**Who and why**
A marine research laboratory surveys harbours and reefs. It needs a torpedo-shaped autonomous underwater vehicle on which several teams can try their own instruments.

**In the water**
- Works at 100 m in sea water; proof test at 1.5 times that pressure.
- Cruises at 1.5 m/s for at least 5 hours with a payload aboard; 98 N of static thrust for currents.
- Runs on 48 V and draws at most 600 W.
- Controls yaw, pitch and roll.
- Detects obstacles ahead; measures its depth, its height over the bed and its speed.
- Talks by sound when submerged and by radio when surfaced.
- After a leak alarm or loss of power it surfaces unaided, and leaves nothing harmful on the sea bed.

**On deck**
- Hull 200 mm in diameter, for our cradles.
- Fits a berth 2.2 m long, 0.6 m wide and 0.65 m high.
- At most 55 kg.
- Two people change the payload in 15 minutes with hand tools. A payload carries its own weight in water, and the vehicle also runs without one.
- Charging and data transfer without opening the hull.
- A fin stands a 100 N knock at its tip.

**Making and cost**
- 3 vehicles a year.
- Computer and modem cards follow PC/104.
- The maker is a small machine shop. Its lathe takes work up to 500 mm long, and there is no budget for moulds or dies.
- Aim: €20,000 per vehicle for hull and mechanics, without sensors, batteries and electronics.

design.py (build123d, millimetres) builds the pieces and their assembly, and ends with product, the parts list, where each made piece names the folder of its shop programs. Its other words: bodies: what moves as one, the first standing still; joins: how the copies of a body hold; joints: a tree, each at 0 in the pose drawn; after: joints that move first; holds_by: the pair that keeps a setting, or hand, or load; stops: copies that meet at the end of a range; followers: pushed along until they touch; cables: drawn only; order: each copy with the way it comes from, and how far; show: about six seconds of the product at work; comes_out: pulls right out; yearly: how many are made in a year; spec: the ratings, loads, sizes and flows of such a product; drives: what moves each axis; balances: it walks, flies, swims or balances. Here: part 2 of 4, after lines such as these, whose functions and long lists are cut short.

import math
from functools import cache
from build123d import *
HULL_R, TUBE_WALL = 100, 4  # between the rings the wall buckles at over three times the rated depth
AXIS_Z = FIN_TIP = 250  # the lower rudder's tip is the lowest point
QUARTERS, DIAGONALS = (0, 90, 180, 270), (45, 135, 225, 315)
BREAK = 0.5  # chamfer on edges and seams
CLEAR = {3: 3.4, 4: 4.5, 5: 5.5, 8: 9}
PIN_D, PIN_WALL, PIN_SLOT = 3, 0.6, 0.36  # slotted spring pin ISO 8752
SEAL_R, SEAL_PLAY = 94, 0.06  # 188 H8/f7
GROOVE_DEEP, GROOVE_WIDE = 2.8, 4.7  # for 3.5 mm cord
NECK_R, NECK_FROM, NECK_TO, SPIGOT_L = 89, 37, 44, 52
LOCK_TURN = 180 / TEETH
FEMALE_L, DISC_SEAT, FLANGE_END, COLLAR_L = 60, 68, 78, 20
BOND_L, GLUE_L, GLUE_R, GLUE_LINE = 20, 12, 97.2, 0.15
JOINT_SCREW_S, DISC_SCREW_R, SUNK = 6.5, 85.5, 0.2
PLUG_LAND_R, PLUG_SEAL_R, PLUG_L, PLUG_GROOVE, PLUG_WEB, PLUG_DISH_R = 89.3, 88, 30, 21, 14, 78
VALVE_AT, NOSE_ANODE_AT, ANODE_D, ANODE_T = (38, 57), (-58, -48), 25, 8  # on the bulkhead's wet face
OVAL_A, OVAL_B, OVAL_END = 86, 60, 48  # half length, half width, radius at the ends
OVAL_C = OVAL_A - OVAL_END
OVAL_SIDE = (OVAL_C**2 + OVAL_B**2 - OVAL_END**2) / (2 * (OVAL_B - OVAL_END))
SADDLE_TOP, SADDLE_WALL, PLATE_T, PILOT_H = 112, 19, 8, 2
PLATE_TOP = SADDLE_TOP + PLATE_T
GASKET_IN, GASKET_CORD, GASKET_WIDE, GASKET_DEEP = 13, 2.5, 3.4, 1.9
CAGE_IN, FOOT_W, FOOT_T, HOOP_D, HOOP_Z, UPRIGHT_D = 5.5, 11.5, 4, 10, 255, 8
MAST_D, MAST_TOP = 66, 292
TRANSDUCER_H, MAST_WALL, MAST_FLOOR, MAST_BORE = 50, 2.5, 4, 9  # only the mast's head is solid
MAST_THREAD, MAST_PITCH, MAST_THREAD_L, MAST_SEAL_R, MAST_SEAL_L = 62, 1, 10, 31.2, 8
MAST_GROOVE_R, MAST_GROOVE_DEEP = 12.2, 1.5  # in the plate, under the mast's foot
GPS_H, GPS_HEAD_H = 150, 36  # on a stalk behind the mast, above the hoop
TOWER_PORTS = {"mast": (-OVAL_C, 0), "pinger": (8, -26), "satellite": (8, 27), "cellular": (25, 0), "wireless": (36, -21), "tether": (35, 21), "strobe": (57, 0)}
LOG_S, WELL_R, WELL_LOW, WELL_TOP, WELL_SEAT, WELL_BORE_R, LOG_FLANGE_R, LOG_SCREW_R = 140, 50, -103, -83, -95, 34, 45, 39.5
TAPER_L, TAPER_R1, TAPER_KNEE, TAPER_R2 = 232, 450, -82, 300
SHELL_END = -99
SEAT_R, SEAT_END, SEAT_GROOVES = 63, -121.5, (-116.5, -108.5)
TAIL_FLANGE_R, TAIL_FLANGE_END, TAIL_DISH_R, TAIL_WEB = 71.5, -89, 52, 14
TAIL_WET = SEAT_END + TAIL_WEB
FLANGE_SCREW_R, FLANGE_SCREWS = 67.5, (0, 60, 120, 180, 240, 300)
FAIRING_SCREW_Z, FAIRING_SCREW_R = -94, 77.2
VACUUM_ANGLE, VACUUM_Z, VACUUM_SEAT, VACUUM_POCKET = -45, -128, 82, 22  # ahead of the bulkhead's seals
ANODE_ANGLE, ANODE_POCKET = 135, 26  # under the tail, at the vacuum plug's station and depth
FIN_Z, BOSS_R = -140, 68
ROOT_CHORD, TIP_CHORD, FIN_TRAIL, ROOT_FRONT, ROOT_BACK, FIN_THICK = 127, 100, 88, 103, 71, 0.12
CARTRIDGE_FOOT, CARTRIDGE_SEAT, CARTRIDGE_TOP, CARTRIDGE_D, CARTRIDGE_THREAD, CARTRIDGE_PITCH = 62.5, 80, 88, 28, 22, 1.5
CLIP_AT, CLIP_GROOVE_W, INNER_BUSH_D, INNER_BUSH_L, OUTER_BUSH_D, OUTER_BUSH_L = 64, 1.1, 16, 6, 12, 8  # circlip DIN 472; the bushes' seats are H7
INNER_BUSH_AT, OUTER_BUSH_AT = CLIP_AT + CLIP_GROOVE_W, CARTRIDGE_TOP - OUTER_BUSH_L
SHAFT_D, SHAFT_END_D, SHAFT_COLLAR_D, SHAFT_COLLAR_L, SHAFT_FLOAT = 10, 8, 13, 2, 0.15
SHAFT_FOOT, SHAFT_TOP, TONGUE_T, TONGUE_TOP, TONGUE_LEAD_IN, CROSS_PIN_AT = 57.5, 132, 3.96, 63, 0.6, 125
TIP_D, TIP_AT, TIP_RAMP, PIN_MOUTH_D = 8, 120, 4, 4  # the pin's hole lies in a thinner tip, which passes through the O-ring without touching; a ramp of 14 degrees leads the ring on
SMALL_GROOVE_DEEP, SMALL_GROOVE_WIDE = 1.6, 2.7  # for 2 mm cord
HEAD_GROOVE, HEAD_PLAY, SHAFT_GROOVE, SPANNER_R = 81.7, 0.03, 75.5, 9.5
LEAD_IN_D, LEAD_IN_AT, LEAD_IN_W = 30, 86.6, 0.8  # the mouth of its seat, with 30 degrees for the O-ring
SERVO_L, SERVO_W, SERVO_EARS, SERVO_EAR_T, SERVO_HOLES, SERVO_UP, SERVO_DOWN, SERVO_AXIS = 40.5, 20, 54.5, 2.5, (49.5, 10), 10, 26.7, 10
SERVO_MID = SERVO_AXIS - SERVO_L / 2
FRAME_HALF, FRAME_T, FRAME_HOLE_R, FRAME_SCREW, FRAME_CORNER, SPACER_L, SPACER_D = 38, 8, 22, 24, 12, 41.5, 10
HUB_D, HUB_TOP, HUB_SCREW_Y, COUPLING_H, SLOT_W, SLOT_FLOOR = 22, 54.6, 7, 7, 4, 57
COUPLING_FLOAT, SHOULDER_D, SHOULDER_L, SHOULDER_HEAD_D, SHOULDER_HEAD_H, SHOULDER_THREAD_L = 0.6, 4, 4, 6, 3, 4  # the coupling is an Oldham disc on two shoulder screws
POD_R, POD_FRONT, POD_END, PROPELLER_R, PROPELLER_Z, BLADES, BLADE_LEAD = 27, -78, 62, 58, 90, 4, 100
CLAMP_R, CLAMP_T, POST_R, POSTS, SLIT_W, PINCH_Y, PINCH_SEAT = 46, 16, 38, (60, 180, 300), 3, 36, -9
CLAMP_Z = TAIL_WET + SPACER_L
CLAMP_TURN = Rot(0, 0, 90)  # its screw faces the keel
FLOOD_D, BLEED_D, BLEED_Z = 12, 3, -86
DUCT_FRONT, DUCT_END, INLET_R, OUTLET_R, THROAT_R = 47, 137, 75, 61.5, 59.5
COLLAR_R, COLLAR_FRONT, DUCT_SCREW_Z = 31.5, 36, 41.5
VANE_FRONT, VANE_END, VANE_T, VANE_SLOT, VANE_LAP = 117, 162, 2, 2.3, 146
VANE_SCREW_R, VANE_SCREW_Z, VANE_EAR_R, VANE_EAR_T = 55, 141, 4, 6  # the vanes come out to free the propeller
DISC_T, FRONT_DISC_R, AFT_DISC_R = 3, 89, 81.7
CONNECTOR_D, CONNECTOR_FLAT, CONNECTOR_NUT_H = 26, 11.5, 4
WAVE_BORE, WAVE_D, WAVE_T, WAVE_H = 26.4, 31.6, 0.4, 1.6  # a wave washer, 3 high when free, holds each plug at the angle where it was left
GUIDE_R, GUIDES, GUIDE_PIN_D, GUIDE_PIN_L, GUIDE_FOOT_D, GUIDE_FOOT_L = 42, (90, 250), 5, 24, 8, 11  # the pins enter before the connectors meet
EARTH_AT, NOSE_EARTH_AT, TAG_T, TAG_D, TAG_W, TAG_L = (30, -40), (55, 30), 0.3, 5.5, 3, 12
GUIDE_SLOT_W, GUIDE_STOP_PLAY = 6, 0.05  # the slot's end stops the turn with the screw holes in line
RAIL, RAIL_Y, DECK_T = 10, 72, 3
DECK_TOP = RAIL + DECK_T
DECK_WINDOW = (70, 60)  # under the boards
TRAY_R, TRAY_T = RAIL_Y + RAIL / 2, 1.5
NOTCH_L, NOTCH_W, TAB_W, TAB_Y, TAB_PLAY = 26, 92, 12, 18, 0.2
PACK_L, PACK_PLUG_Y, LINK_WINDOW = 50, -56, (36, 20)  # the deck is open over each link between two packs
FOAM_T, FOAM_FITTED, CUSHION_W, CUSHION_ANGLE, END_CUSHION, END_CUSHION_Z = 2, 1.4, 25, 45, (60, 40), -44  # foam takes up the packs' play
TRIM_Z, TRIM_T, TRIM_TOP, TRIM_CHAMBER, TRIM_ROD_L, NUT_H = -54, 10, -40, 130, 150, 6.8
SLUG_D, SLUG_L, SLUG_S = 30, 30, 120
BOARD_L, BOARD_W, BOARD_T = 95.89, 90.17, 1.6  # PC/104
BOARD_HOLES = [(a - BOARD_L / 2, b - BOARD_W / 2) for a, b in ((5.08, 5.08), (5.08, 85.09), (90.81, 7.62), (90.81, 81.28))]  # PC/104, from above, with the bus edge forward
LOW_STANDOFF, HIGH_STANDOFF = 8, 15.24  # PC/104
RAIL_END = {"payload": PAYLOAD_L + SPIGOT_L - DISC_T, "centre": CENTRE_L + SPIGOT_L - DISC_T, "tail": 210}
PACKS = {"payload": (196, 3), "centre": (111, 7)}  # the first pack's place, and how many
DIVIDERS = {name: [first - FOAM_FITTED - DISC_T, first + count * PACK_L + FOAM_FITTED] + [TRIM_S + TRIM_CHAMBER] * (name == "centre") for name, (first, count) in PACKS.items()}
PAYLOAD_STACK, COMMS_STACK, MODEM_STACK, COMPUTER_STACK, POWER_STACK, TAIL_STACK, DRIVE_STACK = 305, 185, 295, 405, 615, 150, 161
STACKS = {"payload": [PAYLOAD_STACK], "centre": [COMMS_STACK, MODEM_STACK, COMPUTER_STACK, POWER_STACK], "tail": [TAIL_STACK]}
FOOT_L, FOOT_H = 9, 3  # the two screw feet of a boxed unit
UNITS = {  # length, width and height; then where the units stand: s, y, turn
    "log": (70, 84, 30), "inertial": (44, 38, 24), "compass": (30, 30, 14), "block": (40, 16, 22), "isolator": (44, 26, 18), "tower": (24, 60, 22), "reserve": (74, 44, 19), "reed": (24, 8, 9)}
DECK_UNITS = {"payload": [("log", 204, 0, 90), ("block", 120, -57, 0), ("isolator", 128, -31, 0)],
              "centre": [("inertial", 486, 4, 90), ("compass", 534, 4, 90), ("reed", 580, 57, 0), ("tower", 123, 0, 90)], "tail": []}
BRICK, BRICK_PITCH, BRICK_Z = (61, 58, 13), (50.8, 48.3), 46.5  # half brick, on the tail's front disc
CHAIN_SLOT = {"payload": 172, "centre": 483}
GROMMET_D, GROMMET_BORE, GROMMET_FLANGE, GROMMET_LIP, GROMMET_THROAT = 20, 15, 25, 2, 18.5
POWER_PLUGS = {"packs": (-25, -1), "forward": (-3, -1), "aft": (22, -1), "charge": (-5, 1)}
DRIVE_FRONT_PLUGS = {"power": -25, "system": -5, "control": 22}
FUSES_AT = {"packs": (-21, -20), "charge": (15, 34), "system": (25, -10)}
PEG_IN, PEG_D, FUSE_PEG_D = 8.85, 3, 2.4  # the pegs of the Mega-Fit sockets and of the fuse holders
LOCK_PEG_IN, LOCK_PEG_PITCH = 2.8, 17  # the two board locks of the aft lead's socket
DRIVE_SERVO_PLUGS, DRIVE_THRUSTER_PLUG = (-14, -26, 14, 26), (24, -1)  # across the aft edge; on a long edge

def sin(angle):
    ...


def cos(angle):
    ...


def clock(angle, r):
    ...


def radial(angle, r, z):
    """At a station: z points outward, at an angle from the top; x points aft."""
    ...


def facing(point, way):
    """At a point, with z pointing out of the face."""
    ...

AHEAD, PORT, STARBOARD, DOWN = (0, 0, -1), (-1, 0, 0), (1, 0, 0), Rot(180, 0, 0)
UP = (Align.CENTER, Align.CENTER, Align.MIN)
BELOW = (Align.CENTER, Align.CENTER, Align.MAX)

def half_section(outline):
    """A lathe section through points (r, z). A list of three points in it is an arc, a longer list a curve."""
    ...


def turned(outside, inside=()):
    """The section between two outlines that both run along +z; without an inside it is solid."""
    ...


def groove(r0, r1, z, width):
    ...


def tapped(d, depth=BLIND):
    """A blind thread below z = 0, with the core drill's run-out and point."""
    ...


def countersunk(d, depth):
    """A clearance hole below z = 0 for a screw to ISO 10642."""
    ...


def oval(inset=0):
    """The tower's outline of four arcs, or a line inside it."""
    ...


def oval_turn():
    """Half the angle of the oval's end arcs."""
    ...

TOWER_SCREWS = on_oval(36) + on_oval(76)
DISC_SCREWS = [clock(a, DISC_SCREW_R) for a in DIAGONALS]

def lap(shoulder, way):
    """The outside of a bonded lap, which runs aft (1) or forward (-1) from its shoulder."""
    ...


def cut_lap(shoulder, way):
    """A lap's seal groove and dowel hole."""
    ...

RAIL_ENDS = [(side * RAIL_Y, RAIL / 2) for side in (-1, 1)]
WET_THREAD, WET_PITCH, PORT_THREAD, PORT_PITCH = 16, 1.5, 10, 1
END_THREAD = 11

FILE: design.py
def round_the_oval(inset, d):
    """A round cord along the oval."""
    with BuildPart(mode=Mode.PRIVATE) as cord:
        turn = oval_turn()
        for side in (0, 180):
            for centre, r, start, sweep_by in (((OVAL_C, 0), OVAL_END, -turn, 2 * turn), ((0, OVAL_B - OVAL_SIDE), OVAL_SIDE, turn, 180 - 2 * turn)):
                arc = Rot(0, 0, side) * Pos(*centre) * Rot(0, 0, start)
                with BuildSketch(Plane(arc * Location(Plane.XZ))):
                    with Locations((r - inset, 0)):
                        Circle(d / 2)
                revolve(axis=Axis(arc.position, (0, 0, 1)), revolution_arc=sweep_by)
    return cord.part


def make_tower_seal():
    with BuildPart() as seal:
        add(round_the_oval(GASKET_IN, GASKET_CORD))
    return seal.part


PILOT_IN = SADDLE_WALL + 0.15


def make_tower_plate():
    with BuildPart() as plate:
        with BuildSketch(Plane.XY.offset(SADDLE_TOP)):
            add(oval())
        extrude(amount=PLATE_T)
        with BuildSketch(Plane.XY.offset(SADDLE_TOP)):
            add(oval(PILOT_IN))
        extrude(amount=-PILOT_H)
        ends = plate.faces().sort_by(Axis.Z)
        chamfer(ends[0].edges() + ends[-1].edges(), BREAK)
        with Locations(*[(*at, PLATE_TOP) for at in TOWER_SCREWS]):
            Hole(CLEAR[4] / 2, PLATE_T + 1)
        for name, at in TOWER_PORTS.items():
            with Locations((*at, PLATE_TOP)):
                Hole((WET_THREAD if name == "mast" else PORT_THREAD) / 2, PLATE_T + PILOT_H + 1)
        with BuildSketch(Plane.XY.offset(PLATE_TOP)):
            with Locations(TOWER_PORTS["mast"]):
                Circle(MAST_GROOVE_R + SMALL_GROOVE_WIDE)
                Circle(MAST_GROOVE_R, mode=Mode.SUBTRACT)
        extrude(amount=-MAST_GROOVE_DEEP, mode=Mode.SUBTRACT)
    return plate.part


def make_cage_foot():
    with BuildPart() as foot:
        with BuildSketch():
            add(oval())
            add(oval(FOOT_W), mode=Mode.SUBTRACT)
            with Locations(*TOWER_SCREWS):
                Circle(CLEAR[4] / 2, mode=Mode.SUBTRACT)
        extrude(amount=FOOT_T)
    return foot.part


UPRIGHT_L = HOOP_Z - HOOP_D / 2 - PLATE_TOP - FOOT_T


def make_cage_upright():
    with BuildPart() as upright:
        Cylinder(UPRIGHT_D / 2, UPRIGHT_L, align=UP)
    return upright.part


def make_cage_hoop():
    with BuildPart() as hoop:
        add(round_the_oval(CAGE_IN, HOOP_D))
    return hoop.part


STEM_L = PLATE_T + PILOT_H
FACE_SEALS = {PORT_THREAD: (11.5, 1.5), WET_THREAD: (18, 2)}  # bore and cord of the O-ring under a penetrator


def penetrator(thread, length, body):
    """The section of a unit that screws into the hull: stem, face groove, and its body above z = 0."""
    bore, cord = FACE_SEALS[thread]
    inside, outside = bore / 2 - 0.1, bore / 2 + 1.25 * cord
    return half_section([(0, -length), (thread / 2 - 0.6, -length), (thread / 2, 0.6 - length), (thread / 2, 0), (inside, 0), (inside, 0.75 * cord), (outside, 0.75 * cord), (outside, 0), *body])


MAST_L, MAST_ROOM_R, THREAD_RELIEF = MAST_TOP - PLATE_TOP - TRANSDUCER_H, MAST_D / 2 - MAST_WALL, 3
MAST_THREAD_TOP, MAST_THREAD_END = MAST_L - MAST_SEAL_L, MAST_L - MAST_SEAL_L - MAST_THREAD_L
MAST_OUTSIDE = [(WET_THREAD / 2 - 1, -STEM_L), (WET_THREAD / 2, 1 - STEM_L), (WET_THREAD / 2, 0), (MAST_D / 2 - BREAK, 0), (MAST_D / 2, BREAK), (MAST_D / 2, MAST_L)]
MAST_MOUTH = [(MAST_SEAL_R, MAST_THREAD_TOP), (MAST_SEAL_R, MAST_L - 1.5), (MAST_SEAL_R + 0.6, MAST_L)]
MAST_INSIDE = [(MAST_BORE / 2, -STEM_L), (MAST_BORE / 2, MAST_FLOOR), (MAST_ROOM_R, MAST_FLOOR), (MAST_ROOM_R, MAST_THREAD_END), (MAST_THREAD / 2, MAST_THREAD_END), (MAST_THREAD / 2, MAST_THREAD_TOP), *MAST_MOUTH]
MAST_RELIEF = (WET_THREAD / 2 - 1.1, -THREAD_RELIEF, THREAD_RELIEF)
TRANSDUCER_GROOVE, TRANSDUCER_FOOT = -6, 1.5 - MAST_SEAL_L - MAST_THREAD_L


def make_mast():
    root, z, width = MAST_RELIEF
    with BuildPart() as mast:  # hollow and dry: it floats, where a potted one would heel the hull
        revolve(turned(MAST_OUTSIDE, MAST_INSIDE), Axis.Z)
        revolve(groove(root, WET_THREAD, z, width), Axis.Z, mode=Mode.SUBTRACT)
    return mast.part


def make_transducer():
    r, top, piston, crest = MAST_D / 2, TRANSDUCER_H, MAST_SEAL_R - SEAL_PLAY, MAST_THREAD / 2
    with BuildPart() as head:
        revolve(half_section([(0, TRANSDUCER_FOOT), (crest - 0.6, TRANSDUCER_FOOT), (crest, TRANSDUCER_FOOT + 0.6), (crest, 0.5 - MAST_SEAL_L), (piston, 0.5 - MAST_SEAL_L), (piston, 0),
                              (r, 0), (r, top - 12), (r + 2, top - 10), (r + 2, top - 2), (r, top), (0, top)]), Axis.Z)
        revolve(groove(MAST_SEAL_R - SMALL_GROOVE_DEEP, r, TRANSDUCER_GROOVE, SMALL_GROOVE_WIDE), Axis.Z, mode=Mode.SUBTRACT)
    return head.part


def antenna(r, top):
    with BuildPart() as whip:
        revolve(penetrator(PORT_THREAD, STEM_L, [(8.5, 0), (8.5, 8), (r + 1, 14), (r + 1, 30), (r, 34), [(r, top - r), (r * cos(45), top - r + r * sin(45)), (0, top)]]), Axis.Z)
    return whip.part


def make_cellular_antenna():
    return antenna(4.5, 196)


def make_wireless_antenna():
    return antenna(4.5, 170)


def make_satellite_antenna():
    r, stalk, neck = 7, 4.5, GPS_H - GPS_HEAD_H
    with BuildPart() as gps:
        revolve(penetrator(PORT_THREAD, STEM_L, [(8.5, 0), (8.5, 8), (stalk, 14), (stalk, neck - 4), (r, neck), [(r, GPS_H - r), (r * cos(45), GPS_H - r + r * sin(45)), (0, GPS_H)]]), Axis.Z)
    return gps.part


def make_pinger():
    with BuildPart() as pinger:
        revolve(penetrator(PORT_THREAD, STEM_L, [(12, 0), (12, 62), (10, 66), (0, 66)]), Axis.Z)
    return pinger.part


def make_strobe():
    with BuildPart() as strobe:
        revolve(penetrator(PORT_THREAD, STEM_L, [(13, 0), (13, 8), (12, 8), [(12, 16), (12 * cos(45), 16 + 12 * sin(45)), (0, 28)]]), Axis.Z)
    return strobe.part


def make_tether_socket():
    with BuildPart() as socket:  # with its blanking cap
        revolve(penetrator(PORT_THREAD, STEM_L, [(9, 0), (9, 7), (7, 7), (7, 12), (9, 12), (9, 30), (5, 32), (5, 40), (0, 40)]), Axis.Z)
    return socket.part


SOCKET_FLANGE, SOCKET_R, SOCKET_L = 6, 9, 22


def make_wet_socket():
    with BuildPart() as socket:
        revolve(penetrator(WET_THREAD, PLUG_WEB, [(13, 0), (13, SOCKET_FLANGE), (SOCKET_R, SOCKET_FLANGE), (SOCKET_R, SOCKET_L - 1), (SOCKET_R - 1, SOCKET_L), (0, SOCKET_L)]), Axis.Z)
        with Locations(*[(0, side * 14, 0) for side in (-1, 1)]):
            Box(20, 4, SOCKET_FLANGE, align=UP, mode=Mode.SUBTRACT)  # spanner flats
    return socket.part


def make_relief_valve():
    with BuildPart() as valve:
        revolve(penetrator(WET_THREAD, PLUG_WEB, [(12.5, 0), (12.5, SOCKET_FLANGE), (9, SOCKET_FLANGE), (9, 15), (8, 16), (0, 16)]), Axis.Z)
        with Locations(*[(0, side * 13, 0.75 * FACE_SEALS[WET_THREAD][1] + 0.5) for side in (-1, 1)]):
            Box(20, 4, SOCKET_FLANGE, align=UP, mode=Mode.SUBTRACT)  # spanner flats
        with Locations((0, 0, -PLUG_WEB)):
            Cylinder(4, PLUG_WEB + 4, align=UP, mode=Mode.SUBTRACT)  # up to the sprung poppet
        with Locations(*[radial(a, 9, 11) for a in QUARTERS]):
            Hole(2, 4)  # vents
    return valve.part


def make_anode():
    with BuildPart() as anode:
        Cylinder(ANODE_D / 2, ANODE_T, align=UP)
        fillet(anode.edges().group_by(Axis.Z)[-1], 4)
        with Locations((0, 0, ANODE_T)):
            add(countersunk(4, ANODE_T), mode=Mode.SUBTRACT)
    return anode.part


WET_PLUG_R, WET_PLUG_BORE_R, WET_PLUG_END = 11, SOCKET_R - 0.25, 48


def make_wet_plug():
    with BuildPart() as plug:
        revolve(half_section([(WET_PLUG_BORE_R, SOCKET_FLANGE), (WET_PLUG_R, SOCKET_FLANGE), (WET_PLUG_R, WET_PLUG_END - 3), (WET_PLUG_R - 3, WET_PLUG_END), (0, WET_PLUG_END),
                              (0, SOCKET_L), (WET_PLUG_BORE_R, SOCKET_L)]), Axis.Z)
    return plug.part


# ================================================================ tail
def taper_r(z):
    """The Myring tail as two tangent arcs."""
    along = min(z, TAPER_KNEE) + TAPER_L
    r = HULL_R - TAPER_R1 + math.sqrt(TAPER_R1**2 - along**2)
    if z > TAPER_KNEE:
        knee = TAPER_R2 * along / TAPER_R1
        r += math.sqrt(TAPER_R2**2 - (knee + z - TAPER_KNEE) ** 2) - math.sqrt(TAPER_R2**2 - knee**2)
    return r


def taper(start, end, wall=0):
    return [(taper_r(z) - wall, z) for z in (start, (start + end) / 2, end)]


SHELL_START = -TAPER_L - BOND_L
TAIL_SHELL_OUTSIDE = [*lap(-TAPER_L, -1), taper(-TAPER_L, SHELL_END)]
TAIL_SHELL_INSIDE = [(91, SHELL_START), (91, -175), (89, -162), (BOSS_R, -155), (BOSS_R, SEAT_END - 3), (SEAT_R, SEAT_END), (SEAT_R, SHELL_END - 3.5), (SEAT_R + 1.2, SHELL_END)]
SHELL_THREADS = [Pos(*clock(a, FLANGE_SCREW_R), SHELL_END) for a in FLANGE_SCREWS]
VACUUM_PORT, ANODE_SEAT = (radial(a, VACUUM_SEAT, VACUUM_Z) for a in (VACUUM_ANGLE, ANODE_ANGLE))


def make_tail_shell():
    with BuildPart() as shell:
        revolve(turned(TAIL_SHELL_OUTSIDE, TAIL_SHELL_INSIDE), Axis.Z)
        with Locations(*[radial(a, CARTRIDGE_SEAT, FIN_Z) for a in QUARTERS]):
            Cylinder(CARTRIDGE_D / 2, 20, align=UP, mode=Mode.SUBTRACT)
            Cylinder(CARTRIDGE_THREAD / 2, 16, align=BELOW, mode=Mode.SUBTRACT)
        with Locations(*[radial(a, LEAD_IN_AT, FIN_Z) for a in QUARTERS]):
            Cylinder(LEAD_IN_D / 2, 20, align=UP, mode=Mode.SUBTRACT)
            Cone(CARTRIDGE_D / 2 - LEAD_IN_W, CARTRIDGE_D / 2 + LEAD_IN_W, 2 * LEAD_IN_W * math.sqrt(3), align=BELOW, mode=Mode.SUBTRACT)
        with Locations(VACUUM_PORT):
            Cylinder(VACUUM_POCKET / 2, 20, align=UP, mode=Mode.SUBTRACT)
            Cylinder(PORT_THREAD / 2, 17, align=BELOW, mode=Mode.SUBTRACT)
        with Locations(ANODE_SEAT):
            Cylinder(ANODE_POCKET / 2, 20, align=UP, mode=Mode.SUBTRACT)
            add(tapped(4), mode=Mode.SUBTRACT)
        with Locations(*SHELL_THREADS):
            add(tapped(3), mode=Mode.SUBTRACT)
        cut_lap(-TAPER_L, -1)
    return shell.part


FRAME_SCREWS = [(a * FRAME_SCREW, b * FRAME_SCREW) for a in (-1, 1) for b in (-1, 1)]
POST_SCREWS = [clock(a, POST_R) for a in POSTS]
TAIL_PLUG_OUTSIDE = [(0, SEAT_END), (SEAT_R - 1, SEAT_END), (SEAT_R - SEAL_PLAY, SEAT_END + 1), (SEAT_R - SEAL_PLAY, SHELL_END), (TAIL_FLANGE_R, SHELL_END), (TAIL_FLANGE_R, TAIL_FLANGE_END - 1), (TAIL_FLANGE_R - 1, TAIL_FLANGE_END)]
TAIL_PLUG_INSIDE = [(0, TAIL_WET), (TAIL_DISH_R, TAIL_WET), (TAIL_DISH_R, TAIL_FLANGE_END - BREAK), (TAIL_DISH_R + BREAK, TAIL_FLANGE_END)]
FRAME_THREADS = [facing((*at, SEAT_END), AHEAD) for at in FRAME_SCREWS]
POST_FEET = [CLAMP_TURN * Pos(*at, TAIL_WET) for at in POST_SCREWS]
FAIRING_THREADS = [radial(a, TAIL_FLANGE_R, FAIRING_SCREW_Z) for a in DIAGONALS]
FAIRING_SCREWS = [radial(a, FAIRING_SCREW_R, FAIRING_SCREW_Z) for a in DIAGONALS]
FAIRING_THREAD = 6


def make_tail_bulkhead():
    with BuildPart() as bulkhead:
        revolve(turned(TAIL_PLUG_OUTSIDE, TAIL_PLUG_INSIDE), Axis.Z)
        for z in SEAT_GROOVES:
            revolve(groove(SEAT_R - GROOVE_DEEP, SEAT_R, z, GROOVE_WIDE), Axis.Z, mode=Mode.SUBTRACT)
        with Locations((0, 0, SEAT_END)):
            Cylinder(WET_THREAD / 2, TAIL_WEB, align=UP, mode=Mode.SUBTRACT)
        with Locations(*SHELL_THREADS):
            Cylinder(CLEAR[3] / 2, TAIL_FLANGE_END - SHELL_END, align=UP, mode=Mode.SUBTRACT)
        with Locations(*FRAME_THREADS, *POST_FEET):
            add(tapped(4), mode=Mode.SUBTRACT)
        with Locations(*FAIRING_THREADS):
            add(tapped(3, FAIRING_THREAD), mode=Mode.SUBTRACT)
    return bulkhead.part


FAIRING_OUTSIDE = [taper(SHELL_END, TAPER_KNEE), taper(TAPER_KNEE, 0)]
FAIRING_INSIDE = [(TAIL_FLANGE_R + 0.6, SHELL_END), (TAIL_FLANGE_R + 0.1, SHELL_END + BREAK), (TAIL_FLANGE_R + 0.1, -85), taper(TAPER_KNEE, -4, 5.5), (taper_r(-4) - 5.5, 0)]
PINCH_Z = CLAMP_Z + CLAMP_T / 2
FLOOD_HOLE = CLAMP_TURN * facing((0, PINCH_Y, PINCH_Z), PORT)
BLEED_HOLES = [radial(a, taper_r(SHELL_END), BLEED_Z) for a in (0, 180)]


def make_tail_cone():
    with BuildPart() as cone:
        revolve(turned(FAIRING_OUTSIDE, FAIRING_INSIDE), Axis.Z)
        with Locations(*FAIRING_SCREWS):
            add(countersunk(3, 8), mode=Mode.SUBTRACT)
        with Locations(FLOOD_HOLE):
            Cylinder(FLOOD_D / 2, HULL_R, align=UP, mode=Mode.SUBTRACT)  # the cone floods here, and a key reaches the clamp's screw
        with Locations(*BLEED_HOLES):
            Hole(BLEED_D / 2, 12)  # under the rudders' roots: air leaves at the top, water at the bottom
    return cone.part


def frame_outline():
    with BuildSketch(mode=Mode.PRIVATE) as outline:
        RectangleRounded(2 * FRAME_HALF, 2 * FRAME_HALF, FRAME_CORNER)
    return outline.sketch


EAR_THREADS = [radial(a, FRAME_HALF, FRAME_T / 2) * Pos(0, side * SERVO_HOLES[1] / 2) for a in QUARTERS for side in (-1, 1)]


def make_servo_plate():
    with BuildPart() as plate:
        extrude(frame_outline(), FRAME_T)
        Hole(FRAME_HOLE_R, FRAME_T)
        with Locations(*FRAME_SCREWS):
            Hole(CLEAR[4] / 2, FRAME_T)
        with Locations(*EAR_THREADS):
            add(tapped(4), mode=Mode.SUBTRACT)
    return plate.part


SPACER_OUTSIDE = [(SPACER_D / 2 - BREAK, 0), (SPACER_D / 2, BREAK), (SPACER_D / 2, SPACER_L - BREAK), (SPACER_D / 2 - BREAK, SPACER_L)]


def make_spacer():
    with BuildPart() as spacer:
        revolve(turned(SPACER_OUTSIDE, [(CLEAR[4] / 2, 0), (CLEAR[4] / 2, SPACER_L)]), Axis.Z)
    return spacer.part


SERVO_EAR_HOLES = [(SERVO_MID + a * SERVO_HOLES[0] / 2, b * SERVO_HOLES[1] / 2) for a in (-1, 1) for b in (-1, 1)]


def make_servo_case():
    with BuildPart() as case:  # the ears lie on z = 0, and the output is on the z axis
        with Locations((SERVO_MID, 0, -SERVO_DOWN)):
            Box(SERVO_L, SERVO_W, SERVO_UP + SERVO_DOWN, align=UP)
        fillet(case.edges().filter_by(Axis.Z), 1)
        with BuildSketch():
            with Locations((SERVO_MID, 0)):
                RectangleRounded(SERVO_EARS, SERVO_W, 1.6)
            with Locations(*SERVO_EAR_HOLES):
                Circle(2.2, mode=Mode.SUBTRACT)
        extrude(amount=SERVO_EAR_T)
        with Locations((0, 0, SERVO_UP)):
            Cylinder(6.5, 1.6, align=UP)
        with Locations((0, 0, SERVO_UP + 1.6)):
            Hole(3, 2)
    return case.part


def make_servo_output():
    top = HUB_TOP - FRAME_HALF
    with BuildPart() as output:  # the splined shaft with its round metal hub and that hub's screw
        revolve(half_section([(0, SERVO_UP - 0.4), (2.95, SERVO_UP - 0.4), (2.95, SERVO_UP + 2.1), (HUB_D / 2, SERVO_UP + 2.1), (HUB_D / 2, top), (2.7, top), (2.7, top + 1.5), (0, top + 1.5)]), Axis.Z)
        with Locations(*[(0, side * HUB_SCREW_Y, top) for side in (-1, 1)]):
            Hole(1.5, 5)
    return output.part


# Coupling, cartridge, shaft and fin: z is the radius from the hull's axis, x points aft.
COUPLING_TOP = HUB_TOP + COUPLING_H
COUPLING_OUTSIDE = [(HUB_D / 2 - 0.3, HUB_TOP), (HUB_D / 2, HUB_TOP + 0.3), (HUB_D / 2, COUPLING_TOP - 0.3), (HUB_D / 2 - 0.3, COUPLING_TOP)]
RECESS_D, RECESS_TOP = 7, SLOT_FLOOR + 0.2  # over the hub's screw, whose head of 5.4 leaves the whole float free; the slot's flanks stay whole above it
SHOULDER_SLOT_W, HEAD_SLOT_W, HEAD_SEAT = SHOULDER_D + 0.05, SHOULDER_HEAD_D + 0.2, HUB_TOP + SHOULDER_L - 0.1
COUPLING_SCREWS = [Pos(0, side * HUB_SCREW_Y, HUB_TOP) for side in (-1, 1)]


def coupling_slot(side, width, beyond=0):
    """Along y about a shoulder screw, and so far beyond it toward the rim."""
    with BuildSketch(mode=Mode.PRIVATE) as slot:
        with Locations((0, side * (HUB_SCREW_Y + beyond / 2))):
            SlotCenterToCenter(2 * COUPLING_FLOAT + beyond, width, rotation=90)
    return slot.sketch


def make_fin_coupling():
    """It slides along y on its screws, and the shaft's tongue along x in its slot, so neither loads the servo sideways."""
    mouth = SLOT_W / 2 + TONGUE_LEAD_IN
    with BuildPart() as coupling:
        revolve(turned(COUPLING_OUTSIDE, [(RECESS_D / 2, HUB_TOP), (RECESS_D / 2, RECESS_TOP), (0, RECESS_TOP), (0, COUPLING_TOP)]), Axis.Z)
        with BuildSketch(Plane.YZ):
            Polygon((0, SLOT_FLOOR), (SLOT_W / 2, SLOT_FLOOR), (SLOT_W / 2, COUPLING_TOP - TONGUE_LEAD_IN), (mouth, COUPLING_TOP), (0, COUPLING_TOP), align=None)
            mirror(about=Plane.YZ)
        extrude(amount=HUB_D, both=True, mode=Mode.SUBTRACT)
        for z, width, beyond in ((HUB_TOP, SHOULDER_SLOT_W, 0), (HEAD_SEAT, HEAD_SLOT_W, HUB_D / 2 - HUB_SCREW_Y)):
            with BuildSketch(Plane.XY.offset(z)):
                add([coupling_slot(side, width, beyond) for side in (-1, 1)])
            extrude(amount=COUPLING_H, mode=Mode.SUBTRACT)
    return coupling.part


def make_coupling_screw():
    with BuildPart() as screw:  # its shoulder seats on z = 0
        revolve(half_section([*shank(3, SHOULDER_THREAD_L), (1.5, -0.8), (1.1, -0.8), (1.1, 0), (SHOULDER_D / 2, 0), (SHOULDER_D / 2, SHOULDER_L), (SHOULDER_HEAD_D / 2, SHOULDER_L),
                              (SHOULDER_HEAD_D / 2, SHOULDER_L + SHOULDER_HEAD_H - 0.3), (SHOULDER_HEAD_D / 2 - 0.3, SHOULDER_L + SHOULDER_HEAD_H), (0, SHOULDER_L + SHOULDER_HEAD_H)]), Axis.Z)
        socket(2, SHOULDER_L + SHOULDER_HEAD_H, 1.5)
    return screw.part


# The shaft runs in a dry bronze bush and a wet plastic one, with its O-ring between them; the sea presses its collar on the bronze.
COLLAR_AT, SEAL_BORE_D = INNER_BUSH_AT + INNER_BUSH_L, SHAFT_D + 0.15
COLLAR_STOP = COLLAR_AT + SHAFT_COLLAR_L + SHAFT_FLOAT
CARTRIDGE_OUTSIDE = [(CARTRIDGE_THREAD / 2 - 1, CARTRIDGE_FOOT), (CARTRIDGE_THREAD / 2, CARTRIDGE_FOOT + 1), (CARTRIDGE_THREAD / 2, CARTRIDGE_SEAT), (CARTRIDGE_D / 2 - 0.6, CARTRIDGE_SEAT),
                     (CARTRIDGE_D / 2 - HEAD_PLAY, CARTRIDGE_SEAT + 0.6), (CARTRIDGE_D / 2 - HEAD_PLAY, CARTRIDGE_TOP - BREAK), (CARTRIDGE_D / 2 - BREAK, CARTRIDGE_TOP)]
CARTRIDGE_DRY_SIDE = [(INNER_BUSH_D / 2 + 0.3, CARTRIDGE_FOOT), (INNER_BUSH_D / 2, CARTRIDGE_FOOT + 0.3), (INNER_BUSH_D / 2, COLLAR_AT), (SHAFT_COLLAR_D / 2 + 0.4, COLLAR_AT),
                      (SHAFT_COLLAR_D / 2 + 0.4, COLLAR_STOP), (SEAL_BORE_D / 2, COLLAR_STOP)]
CARTRIDGE_WET_SIDE = [(SEAL_BORE_D / 2, OUTER_BUSH_AT), (OUTER_BUSH_D / 2, OUTER_BUSH_AT), (OUTER_BUSH_D / 2, CARTRIDGE_TOP - BREAK), (OUTER_BUSH_D / 2 + 0.3, CARTRIDGE_TOP)]
CARTRIDGE_GROOVES = [(CARTRIDGE_THREAD / 2 - 1.1, CARTRIDGE_SEAT - THREAD_RELIEF, THREAD_RELIEF), (CARTRIDGE_D / 2 - SMALL_GROOVE_DEEP, HEAD_GROOVE, SMALL_GROOVE_WIDE)]
CARTRIDGE_RECESSES = [(8.4, CLIP_AT, CLIP_GROOVE_W), (SHAFT_D / 2 + SMALL_GROOVE_DEEP, SHAFT_GROOVE, SMALL_GROOVE_WIDE)]
SPANNER_HOLES = [Pos(0, side * SPANNER_R, CARTRIDGE_TOP) for side in (-1, 1)]
SPANNER_D, SPANNER_DEEP = 3, 2.5


def make_fin_cartridge():
    with BuildPart() as cartridge:
        revolve(turned(CARTRIDGE_OUTSIDE, CARTRIDGE_DRY_SIDE + CARTRIDGE_WET_SIDE), Axis.Z)
        for root, z, width in CARTRIDGE_GROOVES:
            revolve(groove(root, CARTRIDGE_D / 2, z, width), Axis.Z, mode=Mode.SUBTRACT)
        for root, z, width in CARTRIDGE_RECESSES:
            revolve(groove(1, root, z, width), Axis.Z, mode=Mode.SUBTRACT)
        with Locations(*SPANNER_HOLES):
            Hole(SPANNER_D / 2, SPANNER_DEEP)
    return cartridge.part

SHAFT_R, SHAFT_TIP_R = SHAFT_D / 2 - 0.02, TIP_D / 2 - 0.02  # e7
SHAFT_LOWER = [(SHAFT_END_D / 2 - BREAK, SHAFT_FOOT), (SHAFT_END_D / 2, SHAFT_FOOT + BREAK), (SHAFT_END_D / 2, INNER_BUSH_AT + 0.2), (SHAFT_R - 0.3, INNER_BUSH_AT + 0.2), (SHAFT_R, INNER_BUSH_AT + 0.5),
               (SHAFT_R, COLLAR_AT), (SHAFT_COLLAR_D / 2, COLLAR_AT)]
SHAFT_UPPER = [(SHAFT_COLLAR_D / 2, COLLAR_AT + SHAFT_COLLAR_L), (SHAFT_R, COLLAR_AT + SHAFT_COLLAR_L), (SHAFT_R, TIP_AT - TIP_RAMP), (SHAFT_TIP_R, TIP_AT),
               (SHAFT_TIP_R, SHAFT_TOP - 2), (SHAFT_TIP_R - 0.7, SHAFT_TOP)]
CROSS_PIN = facing((0, 0, CROSS_PIN_AT), (0, 1, 0))
PIN_MOUTHS = [facing((0, side * SHAFT_TIP_R, CROSS_PIN_AT), (0, side, 0)) for side in (-1, 1)]


def make_fin_shaft():
    with BuildPart() as shaft:
        revolve(half_section([(0, SHAFT_FOOT), *SHAFT_LOWER, *SHAFT_UPPER, (0, SHAFT_TOP)]), Axis.Z)
        with BuildSketch(Plane.YZ):
            Polygon((TONGUE_T / 2 - TONGUE_LEAD_IN, SHAFT_FOOT), (SHAFT_D, SHAFT_FOOT), (SHAFT_D, TONGUE_TOP), (TONGUE_T / 2, TONGUE_TOP), (TONGUE_T / 2, SHAFT_FOOT + TONGUE_LEAD_IN), align=None)
            mirror(about=Plane.YZ)
        extrude(amount=SHAFT_D, both=True, mode=Mode.SUBTRACT)
        with Locations(*PIN_MOUTHS):
            CounterSinkHole(PIN_D / 2, PIN_MOUTH_D / 2, TIP_D, counter_sink_angle=90)
    return shaft.part


def fin_section(r):
    """NACA 0012 at a radius, with a trailing edge of 1 mm."""
    chord = ROOT_CHORD + (TIP_CHORD - ROOT_CHORD) * (r - ROOT_FRONT) / (FIN_TIP - ROOT_FRONT)
    places = [(1 - cos(10 * k)) / 2 for k in range(19)]
    side = [(FIN_TRAIL - chord * (1 - u), 5 * FIN_THICK * chord * (0.2969 * u**0.5 - 0.126 * u - 0.3516 * u**2 + 0.2843 * u**3 - 0.1036 * u**4) + 0.5 * u) for u in places]
    with BuildSketch(Plane.XY.offset(r), mode=Mode.PRIVATE) as section:
        with BuildLine():
            Spline(*side[::-1], *[(x, -y) for x, y in side[1:]])
            Line((FIN_TRAIL, -0.5), (FIN_TRAIL, 0.5))
        make_face()
    return section.sketch


FIN_BORE_END = SHAFT_TOP + 3
FIN_ROOT = Plane((FIN_TRAIL, 0, ROOT_BACK), z_dir=(ROOT_FRONT - ROOT_BACK, 0, ROOT_CHORD))  # the root follows the tail


def make_fin():
    with BuildPart() as fin:
        loft([fin_section(ROOT_BACK - 3), fin_section(FIN_TIP)], ruled=True)
        split(bisect_by=FIN_ROOT)
        revolve(half_section([(0, 0), (SHAFT_D / 2, 0), (SHAFT_D / 2, TIP_AT), (TIP_D / 2, TIP_AT + 0.6), (TIP_D / 2, FIN_BORE_END), (0, FIN_BORE_END)]), Axis.Z, mode=Mode.SUBTRACT)
        with Locations(CROSS_PIN):
            Hole(PIN_D / 2, 10)
    return fin.part


PINCH_SCREW = facing((PINCH_SEAT, PINCH_Y, PINCH_Z), PORT)
PINCH_NOTCH_Y, PINCH_THREAD, PINCH_THREAD_L = PINCH_Y - 5, facing((SLIT_W / 2, PINCH_Y, PINCH_Z), PORT), 17
CLAMP_OUTSIDE = [(CLAMP_R - BREAK, CLAMP_Z), (CLAMP_R, CLAMP_Z + BREAK), (CLAMP_R, CLAMP_Z + CLAMP_T - BREAK), (CLAMP_R - BREAK, CLAMP_Z + CLAMP_T)]
CLAMP_INSIDE = [(POD_R + 0.05, CLAMP_Z), (POD_R + 0.05, CLAMP_Z + CLAMP_T - 1), (POD_R + 1, CLAMP_Z + CLAMP_T)]


def make_thruster_clamp():
    with BuildPart() as clamp:
        revolve(turned(CLAMP_OUTSIDE, CLAMP_INSIDE), Axis.Z)
        with Locations((0, CLAMP_R, PINCH_Z)):
            Box(SLIT_W, CLAMP_R, CLAMP_T, mode=Mode.SUBTRACT)
        with Locations(*[(*at, PINCH_Z) for at in POST_SCREWS]):
            Hole(CLEAR[4] / 2, CLAMP_T)
        with Locations((PINCH_SEAT, PINCH_NOTCH_Y, PINCH_Z)):
            Box(CLAMP_R, CLAMP_R, CLAMP_T, align=(Align.MAX, Align.MIN, Align.CENTER), mode=Mode.SUBTRACT)  # the screw's seat
        with Locations(PINCH_SCREW):
            Hole(CLEAR[5] / 2, -PINCH_SEAT)
        with Locations(PINCH_THREAD):
            add(tapped(5, PINCH_THREAD_L), mode=Mode.SUBTRACT)
    return clamp.part


DUCT_SCREWS = [radial(a, COLLAR_R - SUNK, DUCT_SCREW_Z) for a in QUARTERS]
HUB_R, HUB_FRONT, CAN_R, CAN_END = 21, 73, 12, 100


def make_thruster():
    nose, pocket = TAIL_WET + SOCKET_FLANGE, TAIL_WET + SOCKET_L
    with BuildPart() as pod:  # motor, gearbox and the can of the magnetic coupling; its plug is in its nose
        revolve(half_section([(0, pocket), (SOCKET_R, pocket), (SOCKET_R, nose), (13, nose), (13, POD_FRONT), (POD_R - 2, POD_FRONT), (POD_R, POD_FRONT + 2), (POD_R, POD_END),
                              (HUB_R, HUB_FRONT - 0.5), (CAN_R, HUB_FRONT - 0.5), (CAN_R, CAN_END), (0, CAN_END)]), Axis.Z)
        with Locations(*[radial(a, POD_R, DUCT_SCREW_Z) for a in QUARTERS]):
            Hole(1.5, 7.5)
    return pod.part


def blade_section(r, chord, thick):
    lean = math.degrees(math.atan2(BLADE_LEAD, 2 * math.pi * r))
    with BuildSketch(Plane.YZ.offset(r), mode=Mode.PRIVATE) as section:
        with Locations((0, PROPELLER_Z)):
            Ellipse(chord / 2, thick / 2, rotation=lean)
    return section.sketch


def make_propeller():
    with BuildPart() as blade:
        loft([blade_section(HUB_R - 6, 26, 5), blade_section(32, 38, 3.6), blade_section(48, 40, 2.6), blade_section(PROPELLER_R - 1, 22, 1.6)])
    with BuildPart() as propeller:
        revolve(half_section([(CAN_R + 0.1, HUB_FRONT), (HUB_R, HUB_FRONT), (HUB_R, CAN_END + 4), (10, CAN_END + 14), (10, CAN_END + 24), (8, CAN_END + 26), (0, CAN_END + 26),
                              (0, CAN_END + 0.1), (CAN_R + 0.1, CAN_END + 0.1)]), Axis.Z)
        with PolarLocations(0, BLADES, 45):
            add(blade.part)
    return propeller.part


VANE_EARS = [facing((VANE_T / 2, side * VANE_SCREW_R, VANE_SCREW_Z), PORT) for side in (-1, 1)]


def make_duct():
    lip = [(INLET_R - 4, DUCT_FRONT + 1), (INLET_R - 1.5, DUCT_FRONT), (INLET_R, DUCT_FRONT + 2.5)]
    bell = [(THROAT_R, DUCT_FRONT + 34), (THROAT_R + 3, DUCT_FRONT + 16), lip[0]]
    with BuildPart() as duct:
        revolve(half_section([lip, (OUTLET_R, DUCT_END), (THROAT_R, DUCT_END), bell]), Axis.Z)
        revolve(half_section([(POD_R + 0.15, COLLAR_FRONT), (COLLAR_R - 1, COLLAR_FRONT), (COLLAR_R, COLLAR_FRONT + 1), (COLLAR_R, POD_END - 2), (POD_R + 1.5, POD_END + 2), (POD_R + 0.15, POD_END + 2)]), Axis.Z)
        for a in DIAGONALS:  # struts
            with BuildSketch(Plane(radial(a, COLLAR_R - 2, DUCT_FRONT + 6))):
                Ellipse(6.5, 2)
            with BuildSketch(Plane(radial(a, THROAT_R + 7, DUCT_FRONT + 21))):
                Ellipse(6.5, 2)
            loft()
        with Locations(*DUCT_SCREWS):
            add(countersunk(3, 6), mode=Mode.SUBTRACT)
        with Locations((0, 0, VANE_FRONT)):
            Box(2 * INLET_R, VANE_SLOT, DUCT_END, align=UP, mode=Mode.SUBTRACT)
            Box(VANE_SLOT, 2 * INLET_R, DUCT_END, align=UP, mode=Mode.SUBTRACT)
        with BuildSketch(Plane.YZ.offset(VANE_T / 2)):  # two ears for the upright vane, which locks the level one; the blades pass between them
            with Locations((VANE_SCREW_R, VANE_SCREW_Z)):
                Circle(VANE_EAR_R)
            Polygon((VANE_SCREW_R - VANE_EAR_R, VANE_SCREW_Z), (THROAT_R, VANE_FRONT + 4), (OUTLET_R - 1, VANE_FRONT + 4), (OUTLET_R - 1, DUCT_END), (VANE_SCREW_R + VANE_EAR_R, VANE_SCREW_Z), align=None)
            mirror(about=Plane.YZ)
        extrude(amount=VANE_EAR_T)
        with Locations(*VANE_EARS):
            CounterBoreHole(CLEAR[3] / 2, 2, 4, VANE_EAR_T)  # for heat-set inserts
    return duct.part


def vane(slot_from, slot_to, screwed=False):
    with BuildPart() as plate:  # x runs aft
        with BuildSketch() as flat:
            Polygon((VANE_FRONT, -OUTLET_R - 3), (VANE_END, 4 - OUTLET_R), (VANE_END, OUTLET_R - 4), (VANE_FRONT, OUTLET_R + 3), align=None)
            fillet(flat.vertices().group_by(Axis.X)[-1], 2)
            with Locations((VANE_FRONT, 0)):
                RectangleRounded(30, 40, 6, mode=Mode.SUBTRACT)  # round the spinner
            with Locations((slot_from, 0)):
                Rectangle(slot_to - slot_from, VANE_SLOT, align=(Align.MIN, Align.CENTER), mode=Mode.SUBTRACT)
            if screwed:
                with Locations(*[(VANE_SCREW_Z, side * VANE_SCREW_R) for side in (-1, 1)]):
                    Circle(CLEAR[3] / 2, mode=Mode.SUBTRACT)
        extrude(amount=VANE_T)
    return plate.part


def make_level_vane():
    return vane(VANE_LAP, VANE_END)


def make_upright_vane():
    return vane(VANE_FRONT, VANE_LAP, screwed=True)


# ================================================================ chassis
GUIDE_PINS = [clock(a, GUIDE_R) for a in GUIDES]
GUIDE_STOP = math.degrees(((GUIDE_SLOT_W - GUIDE_PIN_D) / 2 - GUIDE_STOP_PLAY) / GUIDE_R)
BRICK_SCREWS = [(a * BRICK_PITCH[0] / 2, BRICK_Z + b * BRICK_PITCH[1] / 2) for a in (-1, 1) for b in (-1, 1)]


def connector_hole(swing=0):
    """A D-hole, its flat toward the keel; with a second flat the connector swings so far between the two."""
    with BuildSketch(mode=Mode.PRIVATE) as flats:
        for turn, mode in ((0, Mode.ADD), (-swing, Mode.INTERSECT)):
            with Locations(Rot(0, 0, turn) * Pos(0, -CONNECTOR_FLAT - 0.05)):
                Rectangle(CONNECTOR_D, CONNECTOR_D, align=(Align.CENTER, Align.MAX), mode=mode)
    with BuildSketch(mode=Mode.PRIVATE) as hole:
        Circle(CONNECTOR_D / 2 + 0.15)
        add(flats.sketch, mode=Mode.SUBTRACT)
    return hole.sketch


def make_front_disc():
    with BuildPart() as disc:
        with BuildSketch():
            Circle(FRONT_DISC_R)
            add(connector_hole(), mode=Mode.SUBTRACT)
            with Locations(*DISC_SCREWS, *BRICK_SCREWS):
                Circle(CLEAR[3] / 2, mode=Mode.SUBTRACT)
            with Locations(*RAIL_ENDS):
                Circle(CLEAR[4] / 2, mode=Mode.SUBTRACT)
            with Locations((0, TRIM_Z)):
                Circle(CLEAR[8] / 2, mode=Mode.SUBTRACT)
            with Locations(EARTH_AT):
                Circle(1.5, mode=Mode.SUBTRACT)
            for a in GUIDES:  # the guide pins run in these while the joint is turned
                with BuildLine(mode=Mode.PRIVATE) as track:
                    CenterArc((0, 0), GUIDE_R, 90 - a + GUIDE_STOP, LOCK_TURN - GUIDE_STOP)
                SlotArc(track.line.edge(), GUIDE_SLOT_W, mode=Mode.SUBTRACT)
        extrude(amount=DISC_T)
    return disc.part


def make_aft_disc():
    with BuildPart() as disc:
        with BuildSketch():
            Circle(AFT_DISC_R)
            add(connector_hole(LOCK_TURN), mode=Mode.SUBTRACT)
            with Locations(*RAIL_ENDS):
                Circle(CLEAR[4] / 2, mode=Mode.SUBTRACT)
            with Locations(*GUIDE_PINS):
                Circle(CLEAR[3] / 2, mode=Mode.SUBTRACT)
            with Locations((0, TRIM_Z)):
                Circle(CLEAR[8] / 2, mode=Mode.SUBTRACT)
        extrude(amount=DISC_T)
    return disc.part


GUIDE_NOSE = [(GUIDE_FOOT_D / 2, GUIDE_FOOT_L - BREAK), (GUIDE_FOOT_D / 2 - BREAK, GUIDE_FOOT_L), (GUIDE_PIN_D / 2, GUIDE_FOOT_L), (GUIDE_PIN_D / 2, GUIDE_PIN_L - 2), (GUIDE_PIN_D / 2 - 1, GUIDE_PIN_L)]
GUIDE_THREAD = facing((0, 0, 0), AHEAD)


def make_guide_pin():
    with BuildPart() as pin:
        revolve(half_section([(0, 0), (GUIDE_FOOT_D / 2, 0), *GUIDE_NOSE, (0, GUIDE_PIN_L)]), Axis.Z)
        with Locations(GUIDE_THREAD):
            add(tapped(3), mode=Mode.SUBTRACT)
    return pin.part


DISC_GAP, BACKSHELL_R, BACKSHELL_L, THREAD_L = DISC_SEAT - DISC_T - SPIGOT_L, 12, 22, 10
CONNECTOR_FLOAT = 2  # mated, plug and socket have so much room left, for the tolerances of tubes and rails


def hybrid_connector(face):
    """z = 0 is the disc's outer face."""
    with BuildPart() as connector:
        revolve(half_section([(0, -BACKSHELL_L), (BACKSHELL_R, -BACKSHELL_L), (BACKSHELL_R, -THREAD_L), (CONNECTOR_D / 2, -THREAD_L), (CONNECTOR_D / 2, 0), (17, 0), (17, 2.5), *face]), Axis.Z)
        with Locations((0, -CONNECTOR_FLAT, 0)):
            Box(CONNECTOR_D, CONNECTOR_D, BACKSHELL_L, align=(Align.CENTER, Align.MAX, Align.MAX), mode=Mode.SUBTRACT)
    return connector.part


def make_bus_plug():
    return hybrid_connector([(10, 2.5), (10, DISC_GAP - 1.5), (9, DISC_GAP - 0.5), (0, DISC_GAP - 0.5)])


def make_bus_socket():
    mouth, floor = DISC_GAP - 2.5 - CONNECTOR_FLOAT, 0.5 - CONNECTOR_FLOAT
    return hybrid_connector([(13, 2.5), (13, mouth), (11, mouth), (10.1, mouth - 1), (10.1, floor), (0, floor)])


def make_wave_washer():
    wave = (WAVE_H - WAVE_T) / 2
    rims = [Edge.make_spline([(d / 2 * cos(a), d / 2 * sin(a), wave * (1 + cos(3 * a))) for a in range(0, 360, 10)], periodic=True) for d in (WAVE_BORE, WAVE_D)]
    with BuildPart() as washer:
        extrude(Face.make_surface_from_curves(*rims), WAVE_T, dir=(0, 0, 1))
    return washer.part


def make_thruster_converter():
    with BuildPart() as brick:  # its base plate is z = 0
        with BuildSketch():
            with Locations((0, BRICK_Z)):
                RectangleRounded(*BRICK[:2], 3)
            with Locations(*BRICK_SCREWS):
                Circle(1.5, mode=Mode.SUBTRACT)
        extrude(amount=BRICK[2])
    return brick.part


def spread(start, end, step):
    """Places from start to end, about a step apart."""
    count = max(round((end - start) / step), 1)
    return [round(start + (end - start) * k / count) for k in range(count + 1)]


def deck_screws(section):
    return spread(DISC_SEAT + 20, RAIL_END[section] - 20, 190)


def tray_span(section):
    return DIVIDERS[section][0] - 6, DIVIDERS[section][-1] + DISC_T + 6


def tray_screws(section):
    return spread(tray_span(section)[0] + 12, tray_span(section)[1] - 12, 250) if section in PACKS else []


def rail_ends(section):
    return [facing((DISC_SEAT, 0, 0), PORT)] + [facing((RAIL_END[section], 0, 0), STARBOARD)] * (section != "tail")


def rail(section):
    with BuildPart() as bar:
        with Locations((DISC_SEAT, 0, 0)):
            Box(RAIL_END[section] - DISC_SEAT, RAIL, RAIL, align=(Align.MIN, Align.CENTER, Align.CENTER))
        with Locations(*rail_ends(section)):
            add(tapped(4, END_THREAD), mode=Mode.SUBTRACT)
        with Locations(*[(s, 0, 0) for s in deck_screws(section)], *[facing((s, 0, 0), (0, 1, 0)) for s in tray_screws(section)]):
            Hole(1.5, RAIL)
    return bar.part


def make_payload_rail():
    return rail("payload")


def make_centre_rail():
    return rail("centre")


def make_tail_rail():
    return rail("tail")


def unit_feet(kind, s, y, turn=0):
    """The two screws of a boxed unit, at its ends or, turned by 90, at its sides."""
    reach = UNITS[kind][turn // 90] / 2 + FOOT_L / 2
    return [(s + side * reach * cos(turn), y + side * reach * sin(turn)) for side in (-1, 1)]


def stack_holes(s, side=1):
    return [(s + x, side * y) for x, y in BOARD_HOLES]


def deck_threads(section):
    holes = [at for s in STACKS[section] for at in stack_holes(s)] + [at for unit in DECK_UNITS[section] for at in unit_feet(*unit)]
    return holes + (stack_holes(DRIVE_STACK, -1) if section == "tail" else [])


def deck(section):
    start, end = DISC_SEAT + 2, RAIL_END[section] - 2
    with BuildPart() as plate:
        with BuildSketch():
            with Locations(((start + end) / 2, 0)):
                RectangleRounded(end - start, 2 * TRAY_R, 3)
            with Locations(*[(s, 0) for s in ([start] if section == "tail" else [start, end])]):
                RectangleRounded(2 * NOTCH_L, NOTCH_W, 4, mode=Mode.SUBTRACT)  # for the connectors and their harness
            with Locations(*[(s, side * RAIL_Y) for s in deck_screws(section) for side in (-1, 1)]):
                Circle(CLEAR[3] / 2, mode=Mode.SUBTRACT)
            with Locations(*deck_threads(section)):
                Circle(1.5, mode=Mode.SUBTRACT)
            with Locations(*[(s, 0) for s in STACKS[section] if s != POWER_STACK]):
                RectangleRounded(*DECK_WINDOW, 6, mode=Mode.SUBTRACT)
            if section in PACKS:
                with Locations(*[(s + DISC_T / 2, side * TAB_Y) for s in DIVIDERS[section] for side in (-1, 1)]):
                    Rectangle(DISC_T + TAB_PLAY, TAB_W + TAB_PLAY, mode=Mode.SUBTRACT)
                first, count = PACKS[section]
                with Locations(*[(first + k * PACK_L, PACK_PLUG_Y) for k in range(1, count)]):
                    RectangleRounded(*LINK_WINDOW, 4, mode=Mode.SUBTRACT)
                with Locations((CHAIN_SLOT[section], PACK_PLUG_Y)):
                    SlotOverall(34, 10, mode=Mode.SUBTRACT)  # the packs' lead comes up here
            if section == "payload":
                with Locations((LOG_S, 0)):
                    Circle(GROMMET_D / 2, mode=Mode.SUBTRACT)
                    Rectangle(LOG_S, GROMMET_THROAT, align=(Align.MAX, Align.CENTER), mode=Mode.SUBTRACT)  # the log's cable slides in with its grommet
        extrude(amount=DECK_T)
    return plate.part


def make_payload_deck():
    return deck("payload")


def make_centre_deck():
    return deck("centre")


def make_tail_deck():
    return deck("tail")


def tray(section):
    start, end = tray_span(section)
    with BuildPart() as trough:
        with BuildSketch(Plane.YZ.offset(start)):
            Circle(TRAY_R + TRAY_T)
            Circle(TRAY_R, mode=Mode.SUBTRACT)
            Rectangle(4 * TRAY_R, 2 * TRAY_R, align=(Align.CENTER, Align.MIN), mode=Mode.SUBTRACT)
            with Locations(*[(side * (TRAY_R + TRAY_T / 2), RAIL / 2) for side in (-1, 1)]):
                Rectangle(TRAY_T, RAIL)
        extrude(amount=end - start)
        with Locations(*[facing((s, 0, RAIL / 2), (0, 1, 0)) for s in tray_screws(section)]):
            Hole(CLEAR[3] / 2, HULL_R)
        with Locations(*[(s + DISC_T / 2, 0, -TRAY_R) for s in DIVIDERS[section]]):
            Box(DISC_T + TAB_PLAY, TAB_W + 3 * TAB_PLAY, 10, mode=Mode.SUBTRACT)
    return trough.part


def make_payload_tray():
    return tray("payload")


def make_centre_tray():
    return tray("centre")


def make_divider():
    with BuildPart() as divider:
        with BuildSketch():
            Circle(TRAY_R - 0.1)
            Rectangle(2 * TRAY_R, TRAY_R, align=(Align.CENTER, Align.MIN), mode=Mode.SUBTRACT)
            with Locations(*[(side * TAB_Y, DECK_TOP / 2) for side in (-1, 1)]):
                Rectangle(TAB_W, DECK_TOP)
            with Locations((0, -TRAY_R)):
                Rectangle(TAB_W, 2 * TRAY_T)
            with Locations((0, TRIM_Z)):
                Circle(4.15, mode=Mode.SUBTRACT)
        extrude(amount=DISC_T)
    return divider.part


PACK_PLUG_L, PACK_PLUG_H = 20, 9


def make_battery_pack():
    with BuildPart() as pack:
        with BuildSketch() as section:
            Circle(TRAY_R - FOAM_FITTED)
            Rectangle(2 * TRAY_R, TRAY_R, align=(Align.CENTER, Align.MIN), mode=Mode.SUBTRACT)
            fillet(section.vertices(), 2)
        extrude(amount=PACK_L)
        chamfer(pack.edges().filter_by(Plane.XY), 1)
        with Locations((PACK_PLUG_Y, PACK_PLUG_H / 2, PACK_L / 2)):
            Box(14, PACK_PLUG_H, PACK_PLUG_L)  # its keyed socket, with an entry at each end
    return pack.part


def cushion(section):
    with BuildPart() as strip:  # as it lies in the tray, about the x axis
        with BuildSketch():
            Circle(TRAY_R)
            Circle(TRAY_R - FOAM_T, mode=Mode.SUBTRACT)
            Rectangle(2 * TRAY_R, CUSHION_W, align=(Align.MIN, Align.CENTER), mode=Mode.INTERSECT)
        extrude(amount=PACKS[section][1] * PACK_L - 2 * FOAM_T)
    return strip.part


def make_end_cushion():
    with BuildPart() as pad:
        Box(*END_CUSHION, FOAM_T, align=UP)
    return pad.part


def make_trim_weight():
    # Such weights are usually cast in lead, which the shop doesn't pour
    with BuildPart() as weight:
        with BuildSketch() as flat:
            Circle(TRAY_R - 0.5)
            with Locations((0, TRIM_TOP)):
                Rectangle(2 * TRAY_R, 2 * TRAY_R, align=(Align.CENTER, Align.MIN), mode=Mode.SUBTRACT)
            fillet(flat.vertices(), 3)
            with Locations((0, TRIM_Z)):
                Circle(CLEAR[8] / 2, mode=Mode.SUBTRACT)
        extrude(amount=TRIM_T)
    return weight.part


SLUG_OUTSIDE = [(SLUG_D / 2 - 1, 0), (SLUG_D / 2, 1), (SLUG_D / 2, SLUG_L - 1), (SLUG_D / 2 - 1, SLUG_L)]
SLUG_BORE = 8.5


def make_fine_trim_slug():
    with BuildPart() as slug:
        revolve(turned(SLUG_OUTSIDE, [(SLUG_BORE / 2, 0), (SLUG_BORE / 2, SLUG_L)]), Axis.Z)
    return slug.part


# ================================================================ boards and boxed units
def card_outline(hole=3.2):
    with BuildSketch(mode=Mode.PRIVATE) as outline:
        Rectangle(BOARD_L, BOARD_W)
        with Locations(*BOARD_HOLES):
            Circle(hole / 2, mode=Mode.SUBTRACT)
    return outline.sketch


def card(*parts, pegs=()):
    """A PC/104 card with its larger parts (x, y, length, width, height) and its peg holes (x, y, d)."""
    with BuildPart() as board:
        extrude(card_outline(), BOARD_T)
        for x, y, d in pegs:
            with Locations((x, y, BOARD_T)):
                Hole(d / 2)
        for x, y, *size in parts:
            with Locations((x, y, BOARD_T)):
                Box(*size, align=UP)
    return board.part


def make_controller_board():
    return card()


def make_power_board():
    locks = [(POWER_PLUGS["aft"][0] + side * LOCK_PEG_PITCH / 2, LOCK_PEG_IN - BOARD_W / 2, PEG_D) for side in (-1, 1)]
    return card(pegs=[*[(*at, FUSE_PEG_D) for at in FUSES_AT.values()], (POWER_PLUGS["forward"][0], PEG_IN - BOARD_W / 2, PEG_D), *locks])


def make_drive_board():
    return card(pegs=[(PEG_IN - BOARD_L / 2, DRIVE_FRONT_PLUGS["power"], PEG_D), (DRIVE_THRUSTER_PLUG[0], PEG_IN - BOARD_W / 2, PEG_D)])


STACK_BUS = (-34, 0, 10, 70, HIGH_STANDOFF)
HEADERS = [(x, side * 40, 22, 9, 8) for x in (-16, 16) for side in (-1, 1)]
JACK_H, JACKS = 9, {**{name: TOWER_PORTS[name] for name in ("satellite", "cellular", "wireless", "pinger")}, "strobe": (38, 10)}
BUS_SOCKET = (*STACK_BUS[:4], 9)  # on the top card of a stack


def make_comms_card():
    jacks = [(*at, 7, 7, JACK_H) for at in JACKS.values()]
    return card((-22, 14, 32, 30, 5), (-22, -19, 28, 24, 4), *jacks, *HEADERS)


def make_modem_amplifier():
    return card(STACK_BUS, (-8, 14, 26, 26, 13), (-8, -18, 24, 18, 10), (26, 0, 22, 56, 12), *HEADERS)


def make_modem_processor():
    return card(BUS_SOCKET, (0, 0, 27, 27, 3), (28, 15, 12, 22, 2), (28, -15, 12, 22, 2), *HEADERS)


def make_supply_card():
    return card(STACK_BUS, (0, 0, 37, 58, 12), (32, 16, 12, 12, 12), (32, -16, 12, 12, 12), *HEADERS)
